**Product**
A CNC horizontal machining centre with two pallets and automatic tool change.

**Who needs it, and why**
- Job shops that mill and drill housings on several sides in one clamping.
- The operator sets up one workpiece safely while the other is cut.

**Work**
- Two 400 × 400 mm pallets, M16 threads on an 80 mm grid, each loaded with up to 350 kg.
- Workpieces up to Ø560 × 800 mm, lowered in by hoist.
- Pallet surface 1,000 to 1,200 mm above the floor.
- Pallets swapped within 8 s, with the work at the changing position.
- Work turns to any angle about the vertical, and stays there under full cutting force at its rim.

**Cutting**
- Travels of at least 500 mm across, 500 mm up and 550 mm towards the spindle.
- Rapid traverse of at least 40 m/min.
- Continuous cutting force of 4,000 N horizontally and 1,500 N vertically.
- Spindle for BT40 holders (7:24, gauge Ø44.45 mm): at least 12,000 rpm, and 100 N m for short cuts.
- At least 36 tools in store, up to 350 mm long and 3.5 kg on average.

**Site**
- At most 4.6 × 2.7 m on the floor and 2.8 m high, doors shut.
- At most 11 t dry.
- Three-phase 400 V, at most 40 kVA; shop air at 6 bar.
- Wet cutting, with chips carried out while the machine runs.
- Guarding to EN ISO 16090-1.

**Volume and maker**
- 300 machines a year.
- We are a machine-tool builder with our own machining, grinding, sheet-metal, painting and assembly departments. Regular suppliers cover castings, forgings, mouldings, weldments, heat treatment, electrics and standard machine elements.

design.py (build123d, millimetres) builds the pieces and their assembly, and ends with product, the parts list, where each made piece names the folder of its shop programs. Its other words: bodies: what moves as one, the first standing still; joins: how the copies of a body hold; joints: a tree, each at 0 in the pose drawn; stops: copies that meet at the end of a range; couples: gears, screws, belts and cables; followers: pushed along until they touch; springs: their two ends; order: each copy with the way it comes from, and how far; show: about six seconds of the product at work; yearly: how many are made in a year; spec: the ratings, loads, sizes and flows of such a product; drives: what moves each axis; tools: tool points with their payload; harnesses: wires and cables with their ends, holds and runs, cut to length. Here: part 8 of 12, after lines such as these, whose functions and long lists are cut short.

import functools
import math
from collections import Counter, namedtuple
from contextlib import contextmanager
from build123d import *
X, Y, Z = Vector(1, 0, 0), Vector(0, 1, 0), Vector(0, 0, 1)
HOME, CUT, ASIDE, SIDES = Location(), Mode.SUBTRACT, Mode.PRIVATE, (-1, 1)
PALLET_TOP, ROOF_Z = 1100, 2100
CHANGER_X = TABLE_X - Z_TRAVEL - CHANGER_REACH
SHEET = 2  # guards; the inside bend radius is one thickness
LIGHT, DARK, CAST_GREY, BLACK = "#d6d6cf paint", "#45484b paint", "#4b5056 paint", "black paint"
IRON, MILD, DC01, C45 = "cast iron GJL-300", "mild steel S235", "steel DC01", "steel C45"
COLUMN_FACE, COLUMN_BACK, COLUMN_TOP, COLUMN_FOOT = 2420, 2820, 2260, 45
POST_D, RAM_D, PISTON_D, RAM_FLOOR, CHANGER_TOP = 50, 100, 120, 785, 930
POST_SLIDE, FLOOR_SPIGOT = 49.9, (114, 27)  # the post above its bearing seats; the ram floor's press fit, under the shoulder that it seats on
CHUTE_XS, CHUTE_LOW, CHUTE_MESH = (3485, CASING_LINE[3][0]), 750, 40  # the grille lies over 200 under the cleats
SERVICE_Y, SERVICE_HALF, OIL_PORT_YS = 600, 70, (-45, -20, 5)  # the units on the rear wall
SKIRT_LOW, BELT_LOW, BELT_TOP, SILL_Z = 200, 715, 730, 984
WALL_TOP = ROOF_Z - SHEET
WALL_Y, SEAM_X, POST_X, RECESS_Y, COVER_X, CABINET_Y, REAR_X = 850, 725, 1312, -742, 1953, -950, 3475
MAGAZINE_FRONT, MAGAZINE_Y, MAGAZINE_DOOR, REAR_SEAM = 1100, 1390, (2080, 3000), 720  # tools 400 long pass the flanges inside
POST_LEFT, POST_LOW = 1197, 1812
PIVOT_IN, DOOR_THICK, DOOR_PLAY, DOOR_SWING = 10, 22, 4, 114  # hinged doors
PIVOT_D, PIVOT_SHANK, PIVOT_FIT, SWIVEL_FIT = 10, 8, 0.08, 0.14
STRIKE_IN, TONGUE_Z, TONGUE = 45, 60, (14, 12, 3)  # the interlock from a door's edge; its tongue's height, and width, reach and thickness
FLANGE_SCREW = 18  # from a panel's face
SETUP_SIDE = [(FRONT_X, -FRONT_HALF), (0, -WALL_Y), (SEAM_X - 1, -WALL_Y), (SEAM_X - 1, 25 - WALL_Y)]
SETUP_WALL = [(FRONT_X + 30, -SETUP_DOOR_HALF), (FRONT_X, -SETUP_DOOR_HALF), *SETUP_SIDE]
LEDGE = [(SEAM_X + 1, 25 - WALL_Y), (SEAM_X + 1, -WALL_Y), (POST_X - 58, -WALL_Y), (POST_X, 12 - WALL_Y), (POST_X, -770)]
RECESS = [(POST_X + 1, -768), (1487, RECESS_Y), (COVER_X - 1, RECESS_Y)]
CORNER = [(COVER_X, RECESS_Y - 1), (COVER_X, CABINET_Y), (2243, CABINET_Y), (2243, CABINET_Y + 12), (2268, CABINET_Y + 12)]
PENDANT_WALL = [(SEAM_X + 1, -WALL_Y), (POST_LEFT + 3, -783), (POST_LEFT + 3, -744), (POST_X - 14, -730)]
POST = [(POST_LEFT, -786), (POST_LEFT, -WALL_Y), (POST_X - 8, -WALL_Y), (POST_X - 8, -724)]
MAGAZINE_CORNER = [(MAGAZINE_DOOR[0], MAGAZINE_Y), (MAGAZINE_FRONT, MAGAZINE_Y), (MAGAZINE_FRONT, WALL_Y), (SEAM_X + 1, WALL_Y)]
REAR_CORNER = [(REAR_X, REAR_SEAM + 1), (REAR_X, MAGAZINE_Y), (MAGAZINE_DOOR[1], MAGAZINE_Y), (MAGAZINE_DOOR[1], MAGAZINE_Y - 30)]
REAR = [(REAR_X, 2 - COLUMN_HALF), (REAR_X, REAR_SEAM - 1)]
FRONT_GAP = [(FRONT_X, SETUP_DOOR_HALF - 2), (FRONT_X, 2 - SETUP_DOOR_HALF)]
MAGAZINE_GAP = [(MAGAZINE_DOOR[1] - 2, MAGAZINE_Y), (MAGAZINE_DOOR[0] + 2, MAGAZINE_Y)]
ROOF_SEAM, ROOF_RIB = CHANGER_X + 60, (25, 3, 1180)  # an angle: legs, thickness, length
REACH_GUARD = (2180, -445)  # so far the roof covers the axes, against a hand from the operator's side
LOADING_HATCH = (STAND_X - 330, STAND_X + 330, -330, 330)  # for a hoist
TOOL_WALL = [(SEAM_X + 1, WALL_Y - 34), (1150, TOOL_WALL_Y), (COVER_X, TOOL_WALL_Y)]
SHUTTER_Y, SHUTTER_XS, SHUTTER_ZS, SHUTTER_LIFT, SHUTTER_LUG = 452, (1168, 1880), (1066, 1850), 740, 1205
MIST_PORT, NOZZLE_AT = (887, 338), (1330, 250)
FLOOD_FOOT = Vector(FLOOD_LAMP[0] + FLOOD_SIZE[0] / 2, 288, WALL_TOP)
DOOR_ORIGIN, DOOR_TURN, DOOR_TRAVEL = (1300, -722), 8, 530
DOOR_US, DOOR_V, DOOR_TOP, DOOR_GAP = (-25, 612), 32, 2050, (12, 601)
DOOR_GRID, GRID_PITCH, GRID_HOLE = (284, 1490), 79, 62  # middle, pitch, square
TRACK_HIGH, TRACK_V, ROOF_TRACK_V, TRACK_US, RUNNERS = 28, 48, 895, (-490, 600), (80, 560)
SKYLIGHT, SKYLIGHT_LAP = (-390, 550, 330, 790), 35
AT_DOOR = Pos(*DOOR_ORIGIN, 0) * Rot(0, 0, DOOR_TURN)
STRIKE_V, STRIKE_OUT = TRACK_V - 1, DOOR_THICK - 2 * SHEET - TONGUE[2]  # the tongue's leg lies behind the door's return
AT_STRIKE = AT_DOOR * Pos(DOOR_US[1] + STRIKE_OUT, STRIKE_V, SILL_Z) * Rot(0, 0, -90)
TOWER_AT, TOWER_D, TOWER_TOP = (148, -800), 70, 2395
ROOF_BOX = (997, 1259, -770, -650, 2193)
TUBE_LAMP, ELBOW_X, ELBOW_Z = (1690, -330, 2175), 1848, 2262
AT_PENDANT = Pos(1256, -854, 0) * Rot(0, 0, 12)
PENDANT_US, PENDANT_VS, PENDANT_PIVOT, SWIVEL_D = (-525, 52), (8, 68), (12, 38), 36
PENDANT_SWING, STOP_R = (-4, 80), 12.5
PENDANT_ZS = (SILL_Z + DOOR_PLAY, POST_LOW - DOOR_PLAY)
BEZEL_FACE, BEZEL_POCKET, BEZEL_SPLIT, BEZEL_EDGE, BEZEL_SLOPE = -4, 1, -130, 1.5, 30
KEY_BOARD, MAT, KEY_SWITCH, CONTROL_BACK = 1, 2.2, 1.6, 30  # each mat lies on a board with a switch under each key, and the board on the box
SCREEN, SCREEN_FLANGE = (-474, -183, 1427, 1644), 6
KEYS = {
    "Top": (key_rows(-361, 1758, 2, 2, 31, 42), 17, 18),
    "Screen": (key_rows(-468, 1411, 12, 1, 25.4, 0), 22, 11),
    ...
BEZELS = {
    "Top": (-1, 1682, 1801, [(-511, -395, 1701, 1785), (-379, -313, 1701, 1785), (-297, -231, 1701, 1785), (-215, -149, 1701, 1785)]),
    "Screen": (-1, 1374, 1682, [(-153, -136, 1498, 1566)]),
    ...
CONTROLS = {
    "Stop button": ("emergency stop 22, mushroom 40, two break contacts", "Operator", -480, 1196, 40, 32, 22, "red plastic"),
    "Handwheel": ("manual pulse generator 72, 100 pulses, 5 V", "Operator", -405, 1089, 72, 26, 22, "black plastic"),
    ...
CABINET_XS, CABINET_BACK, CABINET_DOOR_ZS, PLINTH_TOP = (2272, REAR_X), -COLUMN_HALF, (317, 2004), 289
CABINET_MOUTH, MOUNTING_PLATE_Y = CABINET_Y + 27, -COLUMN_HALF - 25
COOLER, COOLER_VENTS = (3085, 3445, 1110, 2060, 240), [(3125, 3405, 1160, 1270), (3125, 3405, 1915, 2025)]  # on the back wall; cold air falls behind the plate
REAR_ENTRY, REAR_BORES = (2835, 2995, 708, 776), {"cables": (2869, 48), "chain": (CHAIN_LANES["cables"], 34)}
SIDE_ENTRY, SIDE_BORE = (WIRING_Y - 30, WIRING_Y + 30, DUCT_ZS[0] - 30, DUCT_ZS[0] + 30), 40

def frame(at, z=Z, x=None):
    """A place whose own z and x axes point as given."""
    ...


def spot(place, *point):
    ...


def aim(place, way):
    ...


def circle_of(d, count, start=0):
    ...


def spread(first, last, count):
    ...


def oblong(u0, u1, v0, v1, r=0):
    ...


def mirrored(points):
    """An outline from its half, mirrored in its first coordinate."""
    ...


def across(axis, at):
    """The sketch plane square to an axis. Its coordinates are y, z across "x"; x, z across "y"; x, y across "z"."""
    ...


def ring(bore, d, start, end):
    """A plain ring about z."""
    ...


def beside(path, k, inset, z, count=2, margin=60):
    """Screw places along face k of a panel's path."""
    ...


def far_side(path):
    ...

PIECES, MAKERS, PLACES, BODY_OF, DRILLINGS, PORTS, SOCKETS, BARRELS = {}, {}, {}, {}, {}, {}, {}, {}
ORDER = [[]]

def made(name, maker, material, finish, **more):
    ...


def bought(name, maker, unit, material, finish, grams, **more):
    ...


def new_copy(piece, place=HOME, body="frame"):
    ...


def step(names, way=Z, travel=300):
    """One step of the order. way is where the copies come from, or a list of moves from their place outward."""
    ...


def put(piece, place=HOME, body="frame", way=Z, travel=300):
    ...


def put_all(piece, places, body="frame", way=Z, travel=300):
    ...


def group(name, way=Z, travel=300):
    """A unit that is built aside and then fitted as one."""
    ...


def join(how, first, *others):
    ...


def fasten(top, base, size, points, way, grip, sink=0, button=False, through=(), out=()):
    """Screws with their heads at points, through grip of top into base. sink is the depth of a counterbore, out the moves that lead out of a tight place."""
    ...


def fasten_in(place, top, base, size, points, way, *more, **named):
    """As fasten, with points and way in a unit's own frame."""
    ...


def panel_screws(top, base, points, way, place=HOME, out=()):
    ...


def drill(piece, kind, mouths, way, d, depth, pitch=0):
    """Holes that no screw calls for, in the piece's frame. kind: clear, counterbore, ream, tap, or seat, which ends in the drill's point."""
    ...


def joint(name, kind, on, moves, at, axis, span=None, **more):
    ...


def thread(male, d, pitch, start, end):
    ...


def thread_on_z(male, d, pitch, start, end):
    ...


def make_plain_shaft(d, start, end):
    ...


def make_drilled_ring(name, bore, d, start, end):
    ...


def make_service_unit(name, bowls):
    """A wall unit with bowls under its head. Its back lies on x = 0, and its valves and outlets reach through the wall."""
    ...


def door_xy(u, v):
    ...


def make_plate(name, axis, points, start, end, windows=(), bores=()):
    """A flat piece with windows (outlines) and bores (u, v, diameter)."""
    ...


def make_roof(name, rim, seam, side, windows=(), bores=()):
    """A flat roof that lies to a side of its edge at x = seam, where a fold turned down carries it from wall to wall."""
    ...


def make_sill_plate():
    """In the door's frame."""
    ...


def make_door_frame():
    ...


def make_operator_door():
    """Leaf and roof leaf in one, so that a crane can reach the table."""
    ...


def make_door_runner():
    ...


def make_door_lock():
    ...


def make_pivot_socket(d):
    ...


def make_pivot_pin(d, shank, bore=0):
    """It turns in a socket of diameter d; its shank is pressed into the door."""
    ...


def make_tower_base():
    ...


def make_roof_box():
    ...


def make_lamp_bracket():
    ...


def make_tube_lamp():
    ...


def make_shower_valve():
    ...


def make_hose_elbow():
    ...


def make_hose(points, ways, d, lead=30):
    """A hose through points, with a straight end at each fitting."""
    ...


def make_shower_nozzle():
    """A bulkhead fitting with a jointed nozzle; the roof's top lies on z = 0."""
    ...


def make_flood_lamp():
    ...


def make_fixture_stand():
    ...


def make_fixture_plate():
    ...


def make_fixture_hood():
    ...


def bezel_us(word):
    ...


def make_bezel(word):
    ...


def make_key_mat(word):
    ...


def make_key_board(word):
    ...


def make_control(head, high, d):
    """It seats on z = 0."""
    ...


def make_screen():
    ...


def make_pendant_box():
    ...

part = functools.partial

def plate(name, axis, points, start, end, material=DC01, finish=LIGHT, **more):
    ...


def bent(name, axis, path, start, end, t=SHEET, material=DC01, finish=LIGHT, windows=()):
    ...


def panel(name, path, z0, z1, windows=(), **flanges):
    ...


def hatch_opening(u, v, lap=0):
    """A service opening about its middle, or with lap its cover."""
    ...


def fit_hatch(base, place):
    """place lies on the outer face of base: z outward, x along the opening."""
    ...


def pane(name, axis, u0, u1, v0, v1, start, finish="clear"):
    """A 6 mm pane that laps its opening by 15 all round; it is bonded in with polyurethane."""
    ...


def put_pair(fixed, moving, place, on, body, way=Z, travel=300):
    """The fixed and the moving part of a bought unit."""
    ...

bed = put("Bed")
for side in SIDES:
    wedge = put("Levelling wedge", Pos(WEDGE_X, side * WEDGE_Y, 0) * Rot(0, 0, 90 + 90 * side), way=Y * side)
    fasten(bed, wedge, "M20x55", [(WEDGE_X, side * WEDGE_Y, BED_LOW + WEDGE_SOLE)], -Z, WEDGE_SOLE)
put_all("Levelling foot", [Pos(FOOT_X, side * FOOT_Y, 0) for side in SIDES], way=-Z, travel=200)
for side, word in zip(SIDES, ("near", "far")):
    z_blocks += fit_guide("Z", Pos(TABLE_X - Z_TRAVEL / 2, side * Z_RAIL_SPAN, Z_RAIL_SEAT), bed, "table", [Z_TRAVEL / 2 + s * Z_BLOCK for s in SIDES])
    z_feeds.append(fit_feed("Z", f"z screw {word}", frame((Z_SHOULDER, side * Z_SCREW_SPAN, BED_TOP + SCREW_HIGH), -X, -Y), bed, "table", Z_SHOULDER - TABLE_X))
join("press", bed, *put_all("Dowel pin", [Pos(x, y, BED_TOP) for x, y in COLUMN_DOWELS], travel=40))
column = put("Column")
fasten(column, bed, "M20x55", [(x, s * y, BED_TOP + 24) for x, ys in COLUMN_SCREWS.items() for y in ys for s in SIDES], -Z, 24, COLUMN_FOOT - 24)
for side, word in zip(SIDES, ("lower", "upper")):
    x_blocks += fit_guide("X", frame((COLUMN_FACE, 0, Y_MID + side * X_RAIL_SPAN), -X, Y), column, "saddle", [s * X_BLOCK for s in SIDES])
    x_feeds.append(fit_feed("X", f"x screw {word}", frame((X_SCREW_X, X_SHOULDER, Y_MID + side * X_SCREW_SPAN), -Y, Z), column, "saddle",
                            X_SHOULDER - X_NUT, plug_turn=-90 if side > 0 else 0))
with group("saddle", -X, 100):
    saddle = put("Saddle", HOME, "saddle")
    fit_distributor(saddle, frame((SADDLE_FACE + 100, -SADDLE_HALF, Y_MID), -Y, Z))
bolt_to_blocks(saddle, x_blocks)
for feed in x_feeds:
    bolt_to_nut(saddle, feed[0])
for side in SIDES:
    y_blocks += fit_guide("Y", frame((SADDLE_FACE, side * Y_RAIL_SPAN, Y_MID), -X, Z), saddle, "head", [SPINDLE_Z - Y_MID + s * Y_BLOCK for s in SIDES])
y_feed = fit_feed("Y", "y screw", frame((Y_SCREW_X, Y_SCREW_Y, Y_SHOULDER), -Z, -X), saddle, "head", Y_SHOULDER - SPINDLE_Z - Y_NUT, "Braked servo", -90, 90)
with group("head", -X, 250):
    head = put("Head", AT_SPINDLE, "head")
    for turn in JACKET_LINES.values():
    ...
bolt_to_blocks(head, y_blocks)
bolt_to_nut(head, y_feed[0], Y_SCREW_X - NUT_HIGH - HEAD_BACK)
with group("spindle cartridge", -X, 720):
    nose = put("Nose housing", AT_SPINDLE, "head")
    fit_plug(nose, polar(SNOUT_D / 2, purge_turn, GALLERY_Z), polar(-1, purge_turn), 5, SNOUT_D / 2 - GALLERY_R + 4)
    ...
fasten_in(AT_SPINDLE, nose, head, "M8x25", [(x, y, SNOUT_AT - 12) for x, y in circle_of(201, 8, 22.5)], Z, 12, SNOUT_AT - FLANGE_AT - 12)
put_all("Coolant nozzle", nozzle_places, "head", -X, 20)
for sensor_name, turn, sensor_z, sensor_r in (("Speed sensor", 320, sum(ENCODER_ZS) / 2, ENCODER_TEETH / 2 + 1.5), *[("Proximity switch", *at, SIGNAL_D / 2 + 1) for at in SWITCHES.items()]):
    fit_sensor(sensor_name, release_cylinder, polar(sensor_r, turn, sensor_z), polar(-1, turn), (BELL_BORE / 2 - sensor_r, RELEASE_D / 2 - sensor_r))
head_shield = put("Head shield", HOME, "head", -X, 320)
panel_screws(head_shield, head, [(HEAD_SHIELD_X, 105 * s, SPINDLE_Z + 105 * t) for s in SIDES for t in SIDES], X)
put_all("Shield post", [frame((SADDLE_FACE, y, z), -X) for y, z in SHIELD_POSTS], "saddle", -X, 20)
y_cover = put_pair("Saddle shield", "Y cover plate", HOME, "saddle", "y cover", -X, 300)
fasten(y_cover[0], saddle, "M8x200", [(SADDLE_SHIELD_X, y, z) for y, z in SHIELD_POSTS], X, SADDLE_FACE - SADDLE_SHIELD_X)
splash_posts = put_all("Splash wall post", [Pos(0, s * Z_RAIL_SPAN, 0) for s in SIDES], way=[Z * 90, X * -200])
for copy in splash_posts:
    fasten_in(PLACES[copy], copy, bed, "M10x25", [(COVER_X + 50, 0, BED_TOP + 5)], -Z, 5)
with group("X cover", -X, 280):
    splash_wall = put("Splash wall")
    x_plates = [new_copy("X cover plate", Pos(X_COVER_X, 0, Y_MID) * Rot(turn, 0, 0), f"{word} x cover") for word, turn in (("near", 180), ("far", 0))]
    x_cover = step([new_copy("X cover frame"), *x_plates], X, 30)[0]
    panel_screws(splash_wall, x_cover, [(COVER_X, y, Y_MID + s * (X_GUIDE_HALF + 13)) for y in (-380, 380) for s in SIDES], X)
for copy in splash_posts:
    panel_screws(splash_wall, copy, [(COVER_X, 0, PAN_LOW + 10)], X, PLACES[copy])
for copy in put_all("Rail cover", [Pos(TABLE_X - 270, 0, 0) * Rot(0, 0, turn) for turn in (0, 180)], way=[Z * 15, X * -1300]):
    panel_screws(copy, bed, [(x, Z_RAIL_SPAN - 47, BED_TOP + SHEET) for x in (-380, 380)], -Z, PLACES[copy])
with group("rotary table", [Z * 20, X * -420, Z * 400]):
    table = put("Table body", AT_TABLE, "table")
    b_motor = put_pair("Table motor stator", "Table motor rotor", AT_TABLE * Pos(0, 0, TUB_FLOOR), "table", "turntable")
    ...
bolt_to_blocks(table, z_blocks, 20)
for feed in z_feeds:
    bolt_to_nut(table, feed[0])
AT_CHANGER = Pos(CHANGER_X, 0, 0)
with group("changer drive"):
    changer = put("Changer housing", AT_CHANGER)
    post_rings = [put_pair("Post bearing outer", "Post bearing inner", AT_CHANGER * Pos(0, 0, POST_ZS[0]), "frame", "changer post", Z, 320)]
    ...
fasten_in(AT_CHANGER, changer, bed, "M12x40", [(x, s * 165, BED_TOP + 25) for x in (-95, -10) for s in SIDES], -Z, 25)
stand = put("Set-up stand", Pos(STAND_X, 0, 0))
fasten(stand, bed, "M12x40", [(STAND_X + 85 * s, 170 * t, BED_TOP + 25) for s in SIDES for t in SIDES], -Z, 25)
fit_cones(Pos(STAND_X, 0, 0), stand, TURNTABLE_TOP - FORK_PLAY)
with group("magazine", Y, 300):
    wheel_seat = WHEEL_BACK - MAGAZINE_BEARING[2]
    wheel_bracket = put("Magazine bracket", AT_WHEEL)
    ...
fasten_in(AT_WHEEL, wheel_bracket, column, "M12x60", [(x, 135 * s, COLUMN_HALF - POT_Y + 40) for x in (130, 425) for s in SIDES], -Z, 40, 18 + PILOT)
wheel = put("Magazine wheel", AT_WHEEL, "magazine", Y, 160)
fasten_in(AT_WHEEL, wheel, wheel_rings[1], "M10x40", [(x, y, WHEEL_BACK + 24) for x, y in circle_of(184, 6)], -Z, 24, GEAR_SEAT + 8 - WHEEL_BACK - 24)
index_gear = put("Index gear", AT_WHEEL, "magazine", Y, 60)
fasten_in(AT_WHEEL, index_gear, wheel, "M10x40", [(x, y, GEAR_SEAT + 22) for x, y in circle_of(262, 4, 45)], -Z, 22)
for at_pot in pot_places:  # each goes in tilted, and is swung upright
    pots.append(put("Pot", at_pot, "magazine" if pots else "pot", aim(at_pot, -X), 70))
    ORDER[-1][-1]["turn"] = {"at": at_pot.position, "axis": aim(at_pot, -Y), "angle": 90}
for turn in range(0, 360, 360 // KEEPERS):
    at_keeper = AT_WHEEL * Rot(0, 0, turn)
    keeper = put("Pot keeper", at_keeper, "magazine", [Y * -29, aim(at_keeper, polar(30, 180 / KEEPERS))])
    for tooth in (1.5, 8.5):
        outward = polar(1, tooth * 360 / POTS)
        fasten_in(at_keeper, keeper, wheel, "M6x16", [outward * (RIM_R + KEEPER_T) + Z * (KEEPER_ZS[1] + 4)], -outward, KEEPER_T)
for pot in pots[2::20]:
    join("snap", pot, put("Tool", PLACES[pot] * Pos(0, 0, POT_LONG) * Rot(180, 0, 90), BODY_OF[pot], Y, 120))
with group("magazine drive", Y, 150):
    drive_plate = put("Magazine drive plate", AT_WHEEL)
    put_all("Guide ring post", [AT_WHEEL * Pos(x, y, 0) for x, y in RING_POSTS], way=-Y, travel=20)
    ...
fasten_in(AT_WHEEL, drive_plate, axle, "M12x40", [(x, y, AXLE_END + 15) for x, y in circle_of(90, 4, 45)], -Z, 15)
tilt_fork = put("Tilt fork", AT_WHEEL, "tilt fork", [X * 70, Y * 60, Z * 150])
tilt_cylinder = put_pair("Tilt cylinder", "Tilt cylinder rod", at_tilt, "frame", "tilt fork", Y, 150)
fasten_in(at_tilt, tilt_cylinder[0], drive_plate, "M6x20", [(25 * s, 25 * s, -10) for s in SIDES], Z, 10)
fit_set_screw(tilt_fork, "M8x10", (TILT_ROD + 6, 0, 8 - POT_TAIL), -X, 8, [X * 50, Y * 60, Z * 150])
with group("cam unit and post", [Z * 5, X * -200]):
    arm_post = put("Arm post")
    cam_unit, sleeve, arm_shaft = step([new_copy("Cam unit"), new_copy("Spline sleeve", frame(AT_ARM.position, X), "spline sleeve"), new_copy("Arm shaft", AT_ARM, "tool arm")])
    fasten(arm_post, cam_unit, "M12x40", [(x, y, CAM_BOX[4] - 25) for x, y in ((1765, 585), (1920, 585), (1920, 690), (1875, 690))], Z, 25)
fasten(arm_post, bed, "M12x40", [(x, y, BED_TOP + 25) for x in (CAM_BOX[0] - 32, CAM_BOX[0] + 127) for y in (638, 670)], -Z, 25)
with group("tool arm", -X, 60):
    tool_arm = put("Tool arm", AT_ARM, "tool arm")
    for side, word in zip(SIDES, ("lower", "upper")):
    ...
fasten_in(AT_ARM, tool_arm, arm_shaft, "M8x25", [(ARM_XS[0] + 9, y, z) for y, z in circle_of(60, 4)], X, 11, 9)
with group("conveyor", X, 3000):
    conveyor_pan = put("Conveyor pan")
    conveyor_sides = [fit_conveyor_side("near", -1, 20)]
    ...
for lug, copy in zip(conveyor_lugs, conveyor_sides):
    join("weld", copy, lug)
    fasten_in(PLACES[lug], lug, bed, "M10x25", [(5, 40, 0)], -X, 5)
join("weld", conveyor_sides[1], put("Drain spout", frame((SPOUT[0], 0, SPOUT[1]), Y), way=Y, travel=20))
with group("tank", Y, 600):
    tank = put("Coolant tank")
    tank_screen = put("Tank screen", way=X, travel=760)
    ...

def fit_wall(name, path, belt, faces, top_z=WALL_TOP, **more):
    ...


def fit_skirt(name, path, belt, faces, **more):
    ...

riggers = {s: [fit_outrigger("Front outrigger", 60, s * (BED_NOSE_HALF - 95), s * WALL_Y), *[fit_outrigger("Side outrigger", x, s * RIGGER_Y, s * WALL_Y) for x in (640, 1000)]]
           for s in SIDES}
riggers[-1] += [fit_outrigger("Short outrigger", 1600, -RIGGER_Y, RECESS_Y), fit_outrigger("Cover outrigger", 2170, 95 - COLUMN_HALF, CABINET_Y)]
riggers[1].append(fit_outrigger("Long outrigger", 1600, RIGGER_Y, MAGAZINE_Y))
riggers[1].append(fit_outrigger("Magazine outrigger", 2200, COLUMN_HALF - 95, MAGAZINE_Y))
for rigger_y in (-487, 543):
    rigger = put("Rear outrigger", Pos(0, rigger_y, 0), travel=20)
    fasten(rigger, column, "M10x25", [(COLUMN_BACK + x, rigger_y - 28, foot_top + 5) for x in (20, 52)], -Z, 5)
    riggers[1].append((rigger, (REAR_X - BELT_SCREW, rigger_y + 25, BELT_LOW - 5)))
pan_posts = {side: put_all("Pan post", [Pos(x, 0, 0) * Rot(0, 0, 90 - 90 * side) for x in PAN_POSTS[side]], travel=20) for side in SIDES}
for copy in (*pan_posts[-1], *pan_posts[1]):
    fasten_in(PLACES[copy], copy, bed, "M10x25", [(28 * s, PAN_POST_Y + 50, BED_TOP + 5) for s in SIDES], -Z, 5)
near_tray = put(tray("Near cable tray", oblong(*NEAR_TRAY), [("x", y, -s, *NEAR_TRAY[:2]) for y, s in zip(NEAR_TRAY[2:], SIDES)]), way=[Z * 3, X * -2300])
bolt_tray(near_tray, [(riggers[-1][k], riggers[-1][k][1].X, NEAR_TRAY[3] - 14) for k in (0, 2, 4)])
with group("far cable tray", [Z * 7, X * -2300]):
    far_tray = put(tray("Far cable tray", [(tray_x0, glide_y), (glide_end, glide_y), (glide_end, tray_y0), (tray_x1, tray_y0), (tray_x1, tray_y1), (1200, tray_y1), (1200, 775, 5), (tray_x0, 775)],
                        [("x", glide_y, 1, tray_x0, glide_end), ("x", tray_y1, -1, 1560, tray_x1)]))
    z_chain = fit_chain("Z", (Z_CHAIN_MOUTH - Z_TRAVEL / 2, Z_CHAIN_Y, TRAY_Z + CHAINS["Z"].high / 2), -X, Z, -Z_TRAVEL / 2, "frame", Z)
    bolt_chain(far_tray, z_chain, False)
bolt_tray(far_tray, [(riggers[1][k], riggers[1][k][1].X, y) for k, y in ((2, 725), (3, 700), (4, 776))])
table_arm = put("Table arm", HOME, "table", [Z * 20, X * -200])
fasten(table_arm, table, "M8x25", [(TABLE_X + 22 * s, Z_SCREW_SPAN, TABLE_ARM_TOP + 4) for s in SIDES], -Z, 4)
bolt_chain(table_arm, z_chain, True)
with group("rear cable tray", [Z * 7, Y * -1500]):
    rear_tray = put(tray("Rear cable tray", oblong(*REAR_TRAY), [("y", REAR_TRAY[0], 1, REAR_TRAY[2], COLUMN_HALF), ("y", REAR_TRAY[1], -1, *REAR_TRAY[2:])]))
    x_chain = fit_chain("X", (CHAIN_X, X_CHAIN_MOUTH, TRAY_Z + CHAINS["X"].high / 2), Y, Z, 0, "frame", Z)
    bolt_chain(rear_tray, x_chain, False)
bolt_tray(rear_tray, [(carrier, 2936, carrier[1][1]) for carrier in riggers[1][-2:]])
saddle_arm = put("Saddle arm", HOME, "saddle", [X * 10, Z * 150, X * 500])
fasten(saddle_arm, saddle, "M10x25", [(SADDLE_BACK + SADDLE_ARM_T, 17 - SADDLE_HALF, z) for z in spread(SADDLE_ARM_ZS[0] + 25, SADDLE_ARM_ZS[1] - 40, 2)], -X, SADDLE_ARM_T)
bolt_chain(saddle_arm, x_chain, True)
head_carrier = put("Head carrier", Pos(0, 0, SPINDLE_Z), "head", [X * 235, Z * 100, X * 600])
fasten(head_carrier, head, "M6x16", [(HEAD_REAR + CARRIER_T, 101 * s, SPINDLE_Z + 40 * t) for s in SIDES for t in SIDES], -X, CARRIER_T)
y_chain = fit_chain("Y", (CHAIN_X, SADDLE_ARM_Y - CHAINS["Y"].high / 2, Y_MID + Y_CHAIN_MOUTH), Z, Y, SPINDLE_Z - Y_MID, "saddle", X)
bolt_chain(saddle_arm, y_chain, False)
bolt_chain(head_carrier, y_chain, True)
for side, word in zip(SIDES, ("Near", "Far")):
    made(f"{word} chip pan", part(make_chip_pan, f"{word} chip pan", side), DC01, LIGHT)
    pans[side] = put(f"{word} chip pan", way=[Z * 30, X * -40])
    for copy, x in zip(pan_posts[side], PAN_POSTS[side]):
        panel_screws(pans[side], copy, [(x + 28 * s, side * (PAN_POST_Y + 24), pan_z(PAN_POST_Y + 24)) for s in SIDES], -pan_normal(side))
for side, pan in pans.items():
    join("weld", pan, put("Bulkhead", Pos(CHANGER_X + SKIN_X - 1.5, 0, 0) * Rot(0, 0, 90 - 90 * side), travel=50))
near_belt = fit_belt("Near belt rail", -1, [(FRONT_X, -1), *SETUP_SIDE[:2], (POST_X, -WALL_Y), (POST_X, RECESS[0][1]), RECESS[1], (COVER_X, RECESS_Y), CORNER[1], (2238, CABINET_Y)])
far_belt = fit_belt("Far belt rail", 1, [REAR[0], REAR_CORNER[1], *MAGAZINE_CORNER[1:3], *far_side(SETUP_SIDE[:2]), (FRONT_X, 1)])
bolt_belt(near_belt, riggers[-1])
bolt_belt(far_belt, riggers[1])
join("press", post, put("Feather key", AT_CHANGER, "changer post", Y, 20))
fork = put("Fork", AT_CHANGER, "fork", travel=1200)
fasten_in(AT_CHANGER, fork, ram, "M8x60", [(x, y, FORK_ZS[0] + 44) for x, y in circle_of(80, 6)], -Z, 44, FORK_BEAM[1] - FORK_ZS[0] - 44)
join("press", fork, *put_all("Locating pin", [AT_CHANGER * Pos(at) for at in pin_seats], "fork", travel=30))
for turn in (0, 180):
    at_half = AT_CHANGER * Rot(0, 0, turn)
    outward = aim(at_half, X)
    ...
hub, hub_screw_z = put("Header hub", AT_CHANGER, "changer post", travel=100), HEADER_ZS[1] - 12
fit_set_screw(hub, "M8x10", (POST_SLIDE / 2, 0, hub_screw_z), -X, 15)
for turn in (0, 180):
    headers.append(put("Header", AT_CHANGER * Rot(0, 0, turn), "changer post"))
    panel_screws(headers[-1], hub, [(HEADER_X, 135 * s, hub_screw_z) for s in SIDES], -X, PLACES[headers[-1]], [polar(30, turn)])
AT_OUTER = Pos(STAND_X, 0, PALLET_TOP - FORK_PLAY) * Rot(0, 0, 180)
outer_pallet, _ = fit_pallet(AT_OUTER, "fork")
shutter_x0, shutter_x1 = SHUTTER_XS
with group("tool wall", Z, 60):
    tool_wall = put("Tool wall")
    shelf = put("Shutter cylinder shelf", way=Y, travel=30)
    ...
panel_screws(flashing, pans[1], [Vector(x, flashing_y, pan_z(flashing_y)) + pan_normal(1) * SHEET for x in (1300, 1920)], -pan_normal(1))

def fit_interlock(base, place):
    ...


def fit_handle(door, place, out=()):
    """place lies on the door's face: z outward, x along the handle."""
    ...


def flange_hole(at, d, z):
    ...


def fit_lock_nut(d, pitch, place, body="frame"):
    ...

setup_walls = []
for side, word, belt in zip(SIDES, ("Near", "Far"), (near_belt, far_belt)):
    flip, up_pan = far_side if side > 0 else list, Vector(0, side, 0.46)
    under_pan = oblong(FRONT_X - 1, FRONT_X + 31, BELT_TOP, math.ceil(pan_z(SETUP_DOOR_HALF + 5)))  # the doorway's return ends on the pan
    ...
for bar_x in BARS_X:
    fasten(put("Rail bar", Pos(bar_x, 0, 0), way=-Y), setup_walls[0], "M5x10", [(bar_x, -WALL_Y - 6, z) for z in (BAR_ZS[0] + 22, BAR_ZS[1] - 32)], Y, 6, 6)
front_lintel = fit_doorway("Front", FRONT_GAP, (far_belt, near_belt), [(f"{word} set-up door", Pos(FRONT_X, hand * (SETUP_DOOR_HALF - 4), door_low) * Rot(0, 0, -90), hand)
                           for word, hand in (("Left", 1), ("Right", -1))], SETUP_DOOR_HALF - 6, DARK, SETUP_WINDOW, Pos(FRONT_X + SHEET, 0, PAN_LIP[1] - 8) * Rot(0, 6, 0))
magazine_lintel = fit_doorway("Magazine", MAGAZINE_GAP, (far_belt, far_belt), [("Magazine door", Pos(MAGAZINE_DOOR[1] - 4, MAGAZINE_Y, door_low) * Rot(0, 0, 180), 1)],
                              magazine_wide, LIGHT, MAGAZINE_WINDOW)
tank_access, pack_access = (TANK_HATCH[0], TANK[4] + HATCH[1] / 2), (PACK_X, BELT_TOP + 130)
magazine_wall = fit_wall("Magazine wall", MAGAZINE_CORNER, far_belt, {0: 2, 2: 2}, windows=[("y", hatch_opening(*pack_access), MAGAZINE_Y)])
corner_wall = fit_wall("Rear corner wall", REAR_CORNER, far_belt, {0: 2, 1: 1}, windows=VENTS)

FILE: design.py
# name: (unit, bowls, height, grams). They hang outside, where oil is filled and the air is locked out
SERVICE_UNITS = {"Lubricator": ("metering oil lubricator 2 L, 24 V, with level switch", 1, 1450, 3400),
                 "Air unit": ("air filter, regulator and lockable dump valve G3/8, 6 bar, with five 24 V valves and a seat-check pressure switch", 2, 1100, 2300)}
rear_openings = [oblong(-210, 210, CHUTE_LOW - 3, 1145, 5), oblong(190, 270, 1022, 1058, 5),
                 *[oblong(SERVICE_Y - SERVICE_HALF - 1, SERVICE_Y + SERVICE_HALF + 1, z - 1, z + 71) for *_, z, _ in SERVICE_UNITS.values()],
                 *[oblong(-390, -90, z + k * 20, z + k * 20 + 8, 3) for z in (COOLER[2] + 90, COOLER[3] - 300) for k in range(14)]]  # for the cabinet cooler's air
rear_wall = fit_wall("Rear wall", REAR, far_belt, {0: 2}, way=[X * 400], margin=300, windows=[("x", opening, REAR_X) for opening in rear_openings])
for unit_name, (unit, bowls, unit_z, grams) in SERVICE_UNITS.items():
    bought(unit_name, part(make_service_unit, unit_name, bowls), unit, "aluminium and plastic", "grey plastic", grams)
    unit_copy = put(unit_name, Pos(REAR_X, SERVICE_Y, unit_z), way=X, travel=60)
    panel_screws(unit_copy, rear_wall, [(SHEET, s * (SERVICE_HALF + 10), 62) for s in SIDES], -X, PLACES[unit_copy])
magazine_skirt = fit_skirt("Magazine skirt", [(MAGAZINE_DOOR[1] - 2, MAGAZINE_Y), *MAGAZINE_CORNER[1:]], far_belt, {0: 2, 2: 1}, windows=[("y", hatch_opening(*tank_access), MAGAZINE_Y)])

for base, (x, z) in ((magazine_skirt, tank_access), (magazine_wall, pack_access)):
    fit_hatch(base, frame((x, MAGAZINE_Y, z), Y, X))
fit_skirt("Rear corner skirt", REAR_CORNER, far_belt, {0: 1, 1: 2})
fit_skirt("Rear skirt", REAR, far_belt, {0: 2})
ledge = fit_wall("Ledge panel", LEDGE, near_belt, {1: 2}, SILL_Z - SHEET, windows=[flange_hole(spot(AT_PENDANT, *PENDANT_PIVOT, 0), SWIVEL_D + 4, SILL_Z - SHEET)])
fit_skirt("Ledge skirt", LEDGE, near_belt, {1: 2})
recess = fit_wall("Sill panel", RECESS, near_belt, {1: 2}, SILL_Z - SHEET, out=[Y * 35, Z * 300, Y * -200])
fit_skirt("Recess skirt", RECESS, near_belt, {1: 2})
corner_cover = fit_wall("Corner cover", CORNER, near_belt, {0: 1, 1: 2})
corner_skirt = fit_skirt("Corner skirt", CORNER, near_belt, {1: 2})
diagram = put(plate("Diagram plate", "y", oblong(890, 1168, 767, 947, 3), -WALL_Y - 1, -WALL_Y, "aluminium 5052-H32", "aluminium"), way=-Y)
join("glue", ledge, diagram)

# ======== Sill, pendant bay and door frame

made("Sill plate", make_sill_plate, DC01, LIGHT)
made("Door frame", make_door_frame, DC01, LIGHT)
made("Operator door", make_operator_door, DC01, DARK)
TRACK = "door track 15 with two runners, with end stops, stainless, 1090 long"
bought("Door track", part(make_plate, "Door track", "x", mirrored([(5, 0), (5, 8), (7.5, 10), (7.5, 15)]), *TRACK_US), TRACK, "stainless steel", "steel", 1550)
bought("Door runner", make_door_runner, TRACK, "stainless steel", "steel", 190)


def fit_track(place, base):
    track, *runners = step([new_copy("Door track", place), *[new_copy("Door runner", place * Pos(u, 0, 0), "operator door") for u in RUNNERS]], Z, 30)
    fasten_in(place, track, base, "M4x16", [(u, 0, 10) for u in spread(-440, 490, 3)], -Z, 10, 5)
    return runners


with group("sill", Z, 30):
    sill = put("Sill plate", AT_DOOR)
    fit_interlock(sill, AT_STRIKE)
panel_screws(sill, ledge, [(x, FLANGE_SCREW - WALL_Y, SILL_Z) for x in (960, 1180)], -Z)
panel_screws(recess, sill, beside(RECESS, 1, FLANGE_SCREW, SILL_Z - 2 * SHEET), Z)
door_runners = fit_track(AT_DOOR * Pos(0, TRACK_V, SILL_Z), sill)
door_frame = put("Door frame", AT_DOOR, travel=30)
panel_screws(door_frame, sill, [(u, 15, SILL_Z + SHEET) for u in (60, 580)], -Z, AT_DOOR)
seam_notches = [("z", oblong(SEAM_X - 5, SEAM_X + 1, 4 - WALL_Y, 40 - WALL_Y), z) for z in (SILL_Z, WALL_TOP)]
pendant_wall = put(panel("Pendant wall", PENDANT_WALL, SILL_Z, WALL_TOP, seam_notches, plain=[2]), travel=30)
panel_screws(pendant_wall, sill, beside(PENDANT_WALL, 0, FLANGE_SCREW, SILL_Z + SHEET, 2, 170), -Z, out=[Z * 30, Y * 60])

# ======== Fixture

FIXTURE = "the user's upright fixture with a work plate"
bought("Fixture stand", make_fixture_stand, FIXTURE, "aluminium", BLACK, 38000, prop=True)
bought("Fixture plate", make_fixture_plate, FIXTURE, "aluminium", "aluminium", 12000, prop=True)
bought("Fixture hood", make_fixture_hood, FIXTURE, "steel", "#d9d2b8 paint", 3600, prop=True)
fixture = put("Fixture stand", AT_OUTER, "fork")
join("rests", outer_pallet, fixture)
join("rests", fixture, put("Fixture plate", AT_OUTER, "fork"), put("Fixture hood", AT_OUTER, "fork"))

# ======== Pendant

SWIVEL = "pendant swivel 36 with cable bore and friction"
bought("Swivel socket", part(make_pivot_socket, SWIVEL_D + SWIVEL_FIT), SWIVEL, "stainless steel 304", "steel", 20)
bought("Swivel pin", part(make_pivot_pin, SWIVEL_D + SWIVEL_FIT, SWIVEL_D + SWIVEL_FIT, 27), SWIVEL, "stainless steel 304", "steel", 64)
bought("Screen", make_screen, "control display 15 inch with key scanner and panel inputs, 24 V 30 W", "glass and aluminium", "#55585a plastic", 2600)
made("Pendant box", make_pendant_box, DC01, LIGHT)
(box_u0, box_u1), (box_v0, box_v1), (box_z0, box_z1) = PENDANT_US, PENDANT_VS, PENDANT_ZS
plate("Pendant end", "z", oblong(box_u0 + SHEET, box_u1 - SHEET, box_v0 + SHEET, box_v1 - SHEET, 2.5), 0, 6, MILD)
plate("Pendant back", "y", oblong(*PENDANT_US, *PENDANT_ZS), box_v1 - SHEET, box_v1)
bent("Pendant tab", "z", [(0, -25), (0, 0), (-25, 0)], box_z0 + 20, box_z1 - 20)
pendant_out, at_swivel = aim(AT_PENDANT, -Y), AT_PENDANT * Pos(*PENDANT_PIVOT, 0)

# One stop under the post's floor ends both ways: the pendant's back meets it on either side of the swivel.
made("Pendant stop", part(make_plate, "Pendant stop", "z", oblong(-STOP_R, STOP_R, -STOP_R, STOP_R, STOP_R), -20, 0), MILD, "zinc steel")
stop_v = box_v1 - PENDANT_PIVOT[1] + STOP_R
at_stop = at_swivel * Rot(0, 0, PENDANT_SWING[0]) * Pos(-stop_v * math.tan(math.radians(PENDANT_SWING[1] - PENDANT_SWING[0]) / 2), stop_v, POST_LOW)
lower_swivel = put_pair("Swivel socket", "Swivel pin", at_swivel * Pos(0, 0, SILL_Z), "frame", "pendant", Z, 20)
with group("pendant", [Z * 20, pendant_out * 200]):
    pendant = put("Pendant box", AT_PENDANT, "pendant")
    pendant_ends = put_all("Pendant end", [AT_PENDANT * Pos(0, 0, z) for z in (box_z0, box_z1 - 6)], "pendant", -pendant_out, 80)
    tabs = put_all("Pendant tab", [AT_PENDANT * Pos(box_u1 - SHEET, box_v1 - SHEET, 0), AT_PENDANT * Pos(box_u0 + SHEET, box_v1 - SHEET, box_z0 + box_z1) * Rot(0, 180, 0)],
                   "pendant", -pendant_out, 40)
    join("weld", pendant, *pendant_ends, *tabs)
    screen = put("Screen", AT_PENDANT, "pendant", -pendant_out, 80)
    bezels = {}
    for word, (_, bezel_z0, bezel_z1, _) in BEZELS.items():
        if word in KEYS:
            made(f"{word} keys", part(make_key_mat, word), "silicone", "#6b6e70 plastic" if word in ("Screen", "Keyboard") else "white plastic")
            made(f"{word} board", part(make_key_board, word), "FR4", "green plastic")
            put(f"{word} board", AT_PENDANT * across("y", box_v0).location, "pendant", pendant_out, 20)
            put(f"{word} keys", AT_PENDANT, "pendant", pendant_out, 20)
        made(f"{word} bezel", part(make_bezel, word), "ABS", "#3a3d40 plastic")
        bezels[word] = put(f"{word} bezel", AT_PENDANT, "pendant", pendant_out, 30)
        left, right = bezel_us(word)
        fasten_in(AT_PENDANT, pendant, bezels[word], "M4x10", [(left + 35, box_v0 + SHEET, bezel_z1 - 9), (right - 8, box_v0 + SHEET, bezel_z0 + 20)], -Y, SHEET, button=True)
    fasten_in(AT_PENDANT, screen, bezels["Screen"], "M4x16", [(u, box_v0 + SHEET + SCREEN_FLANGE, z) for u in (SCREEN[0] - 8, SCREEN[1] + 8) for z in (SCREEN[2] + 25, SCREEN[3] - 25)],
              -Y, SHEET + SCREEN_FLANGE, through=[pendant])
    for control_name, (unit, word, control_u, control_z, control_d, control_high, control_thread, finish) in CONTROLS.items():
        control_v = BEZEL_POCKET if BEZELS[word][3] else BEZEL_FACE
        at_control = AT_PENDANT * frame((control_u, control_v, control_z), -Y)
        drill(f"{word} bezel", "tap", [(control_u, control_v, control_z)], Y, control_thread, box_v0 - control_v, 1)
        if control_name == "Stop button":
            bought("Stop collar", part(ring, 22.3, 56, 0, 2), "yellow collar 56 for an emergency stop", "ABS", "yellow plastic", 4)
            put("Stop collar", at_control, "pendant", pendant_out, 20)
            at_control *= Pos(0, 0, 2)
        bought(control_name, part(make_control, control_d, control_high, control_thread), unit, "plastic and brass", finish, control_d * control_thread // 16,
               threads=[thread_on_z(True, control_thread, 1, 0, -CONTROL_BACK)])
        put(control_name, at_control, "pendant", pendant_out, 50)
    fit_handle(pendant, AT_PENDANT * frame((box_u0, box_v0 + 16, 1266), -X, Z), [aim(AT_PENDANT, X) * 30, pendant_out * -80])
    strip = put(plate("Pendant strip", "y", oblong(2, box_u1 - 5, *PENDANT_ZS), box_v0 - SHEET, box_v0), AT_PENDANT, "pendant", pendant_out, 20)
    panel_screws(strip, pendant, [(12, box_v0 - SHEET, z) for z in spread(1020, 1768, 3)], Y, AT_PENDANT)
    pendant_back = put("Pendant back", AT_PENDANT, "pendant", -pendant_out, 20)
    for tab, tab_u in zip(tabs, (box_u1 - 17, box_u0 + 17)):
        panel_screws(pendant_back, tab, [(tab_u, box_v1, z) for z in (box_z0 + 100, box_z1 - 100)], -Y, AT_PENDANT)
upper_swivel = put_pair("Swivel socket", "Swivel pin", at_swivel * Pos(0, 0, POST_LOW) * Rot(180, 0, 0), "frame", "pendant", Z, 20)
with group("pendant post", Z, 30):
    post_cover = put(panel("Post cover", POST, POST_LOW, WALL_TOP, bottom=0, plain=[2]))
    floor_back = POST[0][1] + 24
    floor_rim = [*oblong(POST_LEFT + SHEET, POST[2][0] - SHEET, SHEET - WALL_Y, floor_back, 2.5)[:3], (POST_LEFT + 6, floor_back, 2.5), (POST_LEFT + 6, POST[0][1]), (POST_LEFT + SHEET, POST[0][1])]
    post_floor = put(plate("Post floor", "z", floor_rim, POST_LOW, POST_LOW + 6, MILD), way=-Z, travel=20)
    fasten_in(at_stop, post_floor, put("Pendant stop", at_stop, way=-Z, travel=20), "M6x16", [(0, 0, 6)], -Z, 6)
join("weld", post_cover, post_floor)
drill("Sill plate", "ream", [spot(AT_DOOR.inverse() * at_swivel, 0, 0, SILL_Z)], -Z, SWIVEL_D, SHEET)
drill("Post floor", "ream", [spot(at_swivel, 0, 0, POST_LOW)], Z, SWIVEL_D, 6)
drill("Pendant end", "ream", [PENDANT_PIVOT], Z, SWIVEL_D, 6)
for holder, swivel, end in zip((sill, post_floor), (lower_swivel, upper_swivel), pendant_ends):
    join("press", holder, swivel[0])
    join("press", end, swivel[1])
joint("pendant", "hinge", "frame", "pendant", spot(at_swivel, 0, 0, SILL_Z), Z, list(PENDANT_SWING), holds_by=lower_swivel)

# ======== Roofs and operator door


def roof_screws(roof, walls, margin=130):
    """walls: (copy, its path, face, screws)."""
    for copy, path, k, count in walls:
        panel_screws(roof, copy, beside(path, k, FLANGE_SCREW, ROOF_Z, count, margin), -Z)


def rim_of(*paths):
    return [point for path in paths for point in path]


setup_rim = rim_of(far_side(SETUP_SIDE[:2]), SETUP_SIDE[:2], [(ROOF_SEAM, -WALL_Y), (ROOF_SEAM, WALL_Y)])
made("Set-up roof", part(make_roof, "Set-up roof", setup_rim, ROOF_SEAM, -1, [oblong(*LOADING_HATCH, 60)], [(CHANGER_X, 0, POST_D + 2)]), DC01, LIGHT)
TOWER = "signal tower 70, red, clear and green, LED 24 V, direct mount"
bought("Tower base", make_tower_base, TOWER, "ABS", "#e6e0c8 plastic", 330)
tower = [new_copy("Tower base", Pos(*TOWER_AT, ROOF_Z))]
for word, finish, down, high in (("green lens", "green plastic", 128, 40), ("clear lens", "#d8d8d0 plastic", 88, 40), ("red lens", "red plastic", 48, 48)):
    bought(f"Tower {word}", part(make_plain_shaft, TOWER_D, 0, high), TOWER, "PC", finish, 2 * high)
    tower.append(new_copy(f"Tower {word}", Pos(*TOWER_AT, TOWER_TOP - down)))
with group("set-up roof", Z, 50):  # the tower is screwed on from below
    setup_roof = put("Set-up roof")
    step(tower)
    panel_screws(setup_roof, tower[0], [(TOWER_AT[0] + 22 * s, TOWER_AT[1] + 5, WALL_TOP) for s in SIDES], Z)
lid_rim = oblong(*[at + 15 * s for at, s in zip(LOADING_HATCH, SIDES * 2)], 75)
loading_lid = put(plate("Loading lid", "z", lid_rim, ROOF_Z, ROOF_Z + SHEET, "aluminium 5052-H32"), travel=10)
panel_screws(loading_lid, setup_roof, [(LOADING_HATCH[0] - 8, 200 * s, ROOF_Z + SHEET) for s in SIDES], -Z)
roof_screws(setup_roof, [(setup_walls[0], SETUP_WALL, 2, 1), (setup_walls[0], SETUP_WALL, 3, 2), (setup_walls[1], far_side(SETUP_WALL), 2, 1),
                         (setup_walls[1], far_side(SETUP_WALL), 1, 2), (front_lintel, FRONT_GAP, 0, 2)], 210)
made("Post bush", part(make_drilled_ring, "Post bush", POST_SLIDE + 0.2, 95, ROOF_Z, ROOF_Z + 15), "bronze CuSn12", "bronze")
fasten_in(AT_CHANGER, put("Post bush", AT_CHANGER, travel=40), setup_roof, "M5x10", [(x, y, ROOF_Z + 6) for x, y in circle_of(76, 2, 90)], -Z, 6, 9)

hatch = [(DOOR_US[0] - 16, 20), (DOOR_US[0] - 16, 150), (-612, 150), (-612, 215), (-500, 215), (-500, ROOF_TRACK_V - 42), (DOOR_GAP[1], ROOF_TRACK_V - 42), (DOOR_GAP[1], 280),
         (DOOR_US[1] + 3, 280), (DOOR_US[1] + 3, 20), (DOOR_GAP[1], 20), (DOOR_GAP[1], 0)]
chamber_rim = rim_of([(ROOF_SEAM + 1, -WALL_Y), PENDANT_WALL[0], (POST_LEFT, PENDANT_WALL[1][1]), *POST[1:3], door_xy(7, 20)], [door_xy(*p) for p in hatch],
                     [(COVER_X, door_xy(659, 0)[1]), *CORNER[1:], (CORNER[-1][0], RECESS_Y), (REACH_GUARD[0], RECESS_Y), REACH_GUARD, (COVER_X + 20, REACH_GUARD[1]),
                      (COVER_X + 20, REAR_SEAM), (MAGAZINE_FRONT + 40, REAR_SEAM), (MAGAZINE_FRONT + 40, WALL_Y), (ROOF_SEAM + 1, WALL_Y)])
shutter_slot = oblong(shutter_x0 - 3, shutter_x1 + 3, SHUTTER_Y - 6, SHUTTER_Y + 6)
made("Chamber roof", part(make_roof, "Chamber roof", chamber_rim, ROOF_SEAM + 1, 1, [shutter_slot], [(*MIST_PORT, 135), (*NOZZLE_AT, 25.5)]), DC01, LIGHT)
rib_leg, rib_thick, rib_long = ROOF_RIB
bent("Roof rib", "x", [(0, rib_leg), (0, 0), (rib_leg, 0)], -rib_long / 2, rib_long / 2, rib_thick, finish=DARK)
plate("Mist port plate", "z", oblong(-95, 95, -95, 95, 4), WALL_TOP - 4, WALL_TOP, bores=[(0, 0, 135)])
bent("Splash wall angle", "y", [(COVER_X, WALL_TOP - 30), (COVER_X, WALL_TOP), (COVER_X - 30, WALL_TOP)], -560, 420)
bought("Flood lamp", make_flood_lamp, "flood lamp 50 W, 230 V, LED, IP66", "aluminium A380", "grey paint", 2400)
bought("Shower nozzle", make_shower_nozzle, "jointed coolant nozzle 1/2 inch on a bulkhead fitting", "acetal (POM)", "blue plastic", 95, threads=[thread_on_z(True, 25, 1.5, 0, 40)])
with group("chamber roof", Z, 200):
    chamber_roof = put("Chamber roof")
    roof_angle = put("Splash wall angle", way=-Z, travel=20)
    join("weld", chamber_roof, roof_angle, put("Mist port plate", Pos(*MIST_PORT, 0), way=-Z, travel=20))
    join("weld", chamber_roof, put("Roof rib", AT_DOOR * Pos(110, ROOF_TRACK_V - 40, ROOF_Z), travel=20))  # it carries the door's track
    fasten(chamber_roof, put("Flood lamp", way=-Z, travel=20), "M8x25", [(FLOOD_FOOT.X + 30 * s, FLOOD_FOOT.Y, ROOF_Z) for s in SIDES], -Z, SHEET)
    put("Shower nozzle", Pos(*NOZZLE_AT, ROOF_Z), way=-Z, travel=50)
    fit_lock_nut(25, 1.5, Pos(*NOZZLE_AT, ROOF_Z))
panel_screws(splash_wall, roof_angle, [(COVER_X + SHEET, y, WALL_TOP - 18) for y in (-400, 260)], -X, out=[X * 30])
panel_screws(chamber_roof, post_cover, [(POST_LEFT + 54, FLANGE_SCREW - WALL_Y, ROOF_Z)], -Z)
roof_screws(chamber_roof, [(pendant_wall, PENDANT_WALL, 0, 2), (tool_wall, TOOL_WALL, 0, 1), (tool_wall, TOOL_WALL, 1, 2),
                           (corner_cover, CORNER, 1, 1), (magazine_wall, MAGAZINE_CORNER, 2, 1)])
magazine_rim = [(MAGAZINE_FRONT + 41, REAR_SEAM + 1), *REAR_CORNER[:2], MAGAZINE_CORNER[1], (MAGAZINE_FRONT, WALL_Y + 1), (MAGAZINE_FRONT + 41, WALL_Y + 1)]
magazine_roof = put(plate("Magazine roof", "z", magazine_rim, WALL_TOP, ROOF_Z), travel=50)
roof_screws(magazine_roof, [(magazine_wall, MAGAZINE_CORNER, 0, 1), (magazine_wall, MAGAZINE_CORNER, 1, 1), (magazine_lintel, MAGAZINE_GAP, 0, 2),
                            (corner_wall, REAR_CORNER, 0, 1), (corner_wall, REAR_CORNER, 1, 1)])
rear_roof = put(bent("Rear roof", "y", [(REAR_X, ROOF_Z), (COLUMN_BACK, ROOF_Z), (COLUMN_BACK, ROOF_Z - 35)], REAR[0][1], REAR_SEAM), travel=50)
roof_screws(rear_roof, [(rear_wall, REAR, 0, 1)])
panel_screws(rear_roof, column, [(COLUMN_BACK + SHEET, 560 * s, ROOF_Z - 20) for s in SIDES], -X)

roof_runners = fit_track(AT_DOOR * Pos(0, ROOF_TRACK_V, ROOF_Z), chamber_roof)
grid_u, grid_z = DOOR_GRID
pane("Door pane", "y", grid_u - 2 * GRID_PITCH, grid_u + 2 * GRID_PITCH, grid_z - 4.5 * GRID_PITCH, grid_z + 4.5 * GRID_PITCH, DOOR_V + SHEET)
leaf_z = ROOF_Z + TRACK_HIGH
# The skylight lies under the leaf, so that a blow from the chamber presses it onto the steel.
plate("Skylight", "z", oblong(*[at + SKYLIGHT_LAP * s for at, s in zip(SKYLIGHT, SIDES * 2)], 8), leaf_z - 6, leaf_z, "PC", "smoked clear")
bought("Door lock", make_door_lock, "door interlock tongue with release key", "zinc", BLACK, 420)
with group("operator door", [aim(AT_DOOR, -X) * (STRIKE_OUT + TONGUE[1] + 1), aim(AT_DOOR, Y) * 25 + Z * 14, aim(AT_DOOR, Y) * 100 + Z * 26, Z * 1150]):
    door = put("Operator door", AT_DOOR, "operator door")
    join("weld", door, put("Door tongue", AT_STRIKE, "operator door", [aim(AT_DOOR, X) * -20, aim(AT_DOOR, Y) * 1400]))
    join("glue", door, put("Door pane", AT_DOOR, "operator door", aim(AT_DOOR, Y), 40))
    for rib_v in (SKYLIGHT[2] - 52, SKYLIGHT[3] + 30):  # they carry the leaf's overhang
        join("weld", door, put("Roof rib", AT_DOOR * Pos(-25, rib_v, leaf_z + SHEET), "operator door", Z, 20))
    skylight = put("Skylight", AT_DOOR, "operator door", -Z, 20)
    join("glue", door, skylight)
    fasten_in(AT_DOOR, skylight, door, "M5x10", [(u, v + 15 * s, leaf_z - 6) for u in (-190, 350) for v, s in zip(SKYLIGHT[2:], SIDES)], Z, 6, button=True)
    fit_handle(door, AT_DOOR * frame((562, DOOR_V, 1270), -Y, Z))
    door_lock = put("Door lock", AT_DOOR, "operator door", aim(AT_DOOR, -Y), 20)
    panel_screws(door, door_lock, [(562, DOOR_V + SHEET, z) for z in (1478, 1520)], -Y, AT_DOOR)

for runner in door_runners + roof_runners:
    at = PLACES[runner].position
    panel_screws(door, runner, [(18 * s, 0, TRACK_HIGH + SHEET) for s in SIDES], -Z, PLACES[runner], [Z * 600, Vector(*MIST_PORT, at.Z) - at])
joint("operator door", "slide", "frame", "operator door", spot(AT_DOOR, 300, TRACK_V, SILL_Z + 10), aim(AT_DOOR, -X), [0, DOOR_TRAVEL])

# ======== On the roof

bought("Roof box", make_roof_box, "junction box 260 x 120 x 90 with latched lid and terminals", "steel", "#d9d2b8 paint", 2200)
panel_screws(chamber_roof, put("Roof box"), [(x, ROOF_BOX[2] + 45, WALL_TOP) for x in (ROOF_BOX[0] + 40, ROOF_BOX[1] - 100)], Z)
made("Lamp bracket", make_lamp_bracket, DC01, LIGHT)
bought("Tube lamp", make_tube_lamp, "machine tube lamp 70 x 460, 24 V 24 W, IP67", "glass and aluminium", "#8b8d8e plastic", 1300)
bought("Shower valve", make_shower_valve, "solenoid coolant valve G1/2, 24 V", "brass", BLACK, 520,
       threads=[thread(False, 20.96, 1.814, *[[ELBOW_X, TUBE_LAMP[1] - 18, TUBE_LAMP[2] - z] for z in (1, 15)])])
bought("Hose elbow", make_hose_elbow, "hose elbow G1/2 with standpipe and ferrule", "brass", "brass", 480, threads=[thread(True, 20.96, 1.814, [0, 0, 0], [0, 0, -12])])
lamp_x, lamp_y, lamp_z = TUBE_LAMP
hose_way = [(ELBOW_X - 100, lamp_y - 18, ELBOW_Z), (1640, lamp_y - 25, 2224), (1545, lamp_y + 20, 2180), (1400, lamp_y + 130, 2215), (NOZZLE_AT[0], 130, 2280), (*NOZZLE_AT, ROOF_Z + 60)]
bought("Shower hose", part(make_hose, hose_way, (-X, -Z), 20, 35), "coolant hose 20 x 12, 1000 long", "rubber NBR", "black rubber", 260)
lamp_bracket = put("Lamp bracket")
fasten(lamp_bracket, chamber_roof, "M5x10", [(COVER_X - x, lamp_y + 25, ROOF_Z + 3) for x in (58, 40)], -Z, 3, button=True)
fasten(lamp_bracket, put("Tube lamp", frame((lamp_x, lamp_y + 3, lamp_z), Y)), "M5x10", [(lamp_x, lamp_y, lamp_z + 18 * s) for s in SIDES], Y, 3, button=True)
fasten(lamp_bracket, put("Shower valve"), "M5x10", [(ELBOW_X + x, lamp_y + 3, lamp_z - 17) for x in (22, 46)], -Y, 3, button=True)
elbow = put("Hose elbow", Pos(ELBOW_X, lamp_y - 18, lamp_z - 1))
hose = new_copy("Shower hose")
ORDER[-1].append({"put": [hose], "in_place": "threaded"})
join("crimp", hose, elbow, "Shower nozzle-1")

# ======== Cabinet

cab_x0, cab_x1 = CABINET_XS
cab_wide, cab_high = (cab_x1 - cab_x0) / 2 - 2, CABINET_DOOR_ZS[1] - CABINET_DOOR_ZS[0]
cab_doors = [(Pos(x, CABINET_Y, CABINET_DOOR_ZS[0]), hand) for x, hand in zip(CABINET_XS, (1, -1))]
cab_front = [(cab_x0, CABINET_MOUTH), (cab_x0, CABINET_Y), (cab_x1, CABINET_Y), (cab_x1, CABINET_MOUTH)]
sill_z, head_z = CABINET_DOOR_ZS[0] - DOOR_PLAY, CABINET_DOOR_ZS[1] + DOOR_PLAY
cab_side = [(cab_x1 - 39, CABINET_MOUTH), (cab_x1, CABINET_MOUTH), (cab_x1, CABINET_BACK)]
cab_path = [(cab_x1 - SHEET, CABINET_BACK), (cab_x0, CABINET_BACK), (cab_x0, CABINET_MOUTH), (cab_x0 + 55, CABINET_MOUTH)]
lip_notches = [("y", oblong(cab_x0 + 4, cab_x1 - 4, *zs), CABINET_MOUTH - 1) for zs in ((SKIRT_LOW, sill_z), (head_z, ROOF_Z))]
cab_openings = [("y", oblong(*REAR_ENTRY, (REAR_ENTRY[3] - REAR_ENTRY[2]) / 2), CABINET_BACK), ("x", oblong(*SIDE_ENTRY, (SIDE_ENTRY[3] - SIDE_ENTRY[2]) / 2), cab_x0),
                *[("y", oblong(*vent, 10), CABINET_BACK) for vent in COOLER_VENTS]]
panel("Cabinet shell", cab_path, SKIRT_LOW + SHEET, WALL_TOP, [*lip_notches, *cab_openings, ("z", oblong(cab_x1 - 31, cab_x1, CABINET_BACK - 35, CABINET_BACK + 1), WALL_TOP + 1)], bottom=0)
panel("Cabinet side", cab_side, SKIRT_LOW + SHEET, WALL_TOP, lip_notches, bottom=0)
panel("Cabinet plinth", cab_front, SKIRT_LOW + SHEET, PLINTH_TOP, bottom=0)
panel("Cabinet threshold", cab_front, PLINTH_TOP, sill_z, top=55, bottom=11)
panel("Cabinet header", cab_front, head_z, WALL_TOP, [("y", oblong(cab_x1 - 37.5, cab_x1 - 12.5, 2046.5, 2071.5, 12.5), CABINET_Y)], top=0)
for word, lid_z in (("floor", SKIRT_LOW), ("top", WALL_TOP)):
    plate(f"Cabinet {word}", "z", oblong(*CABINET_XS, CABINET_Y, CABINET_BACK, 4), lid_z, lid_z + SHEET)
inner_back = CABINET_BACK - SHEET
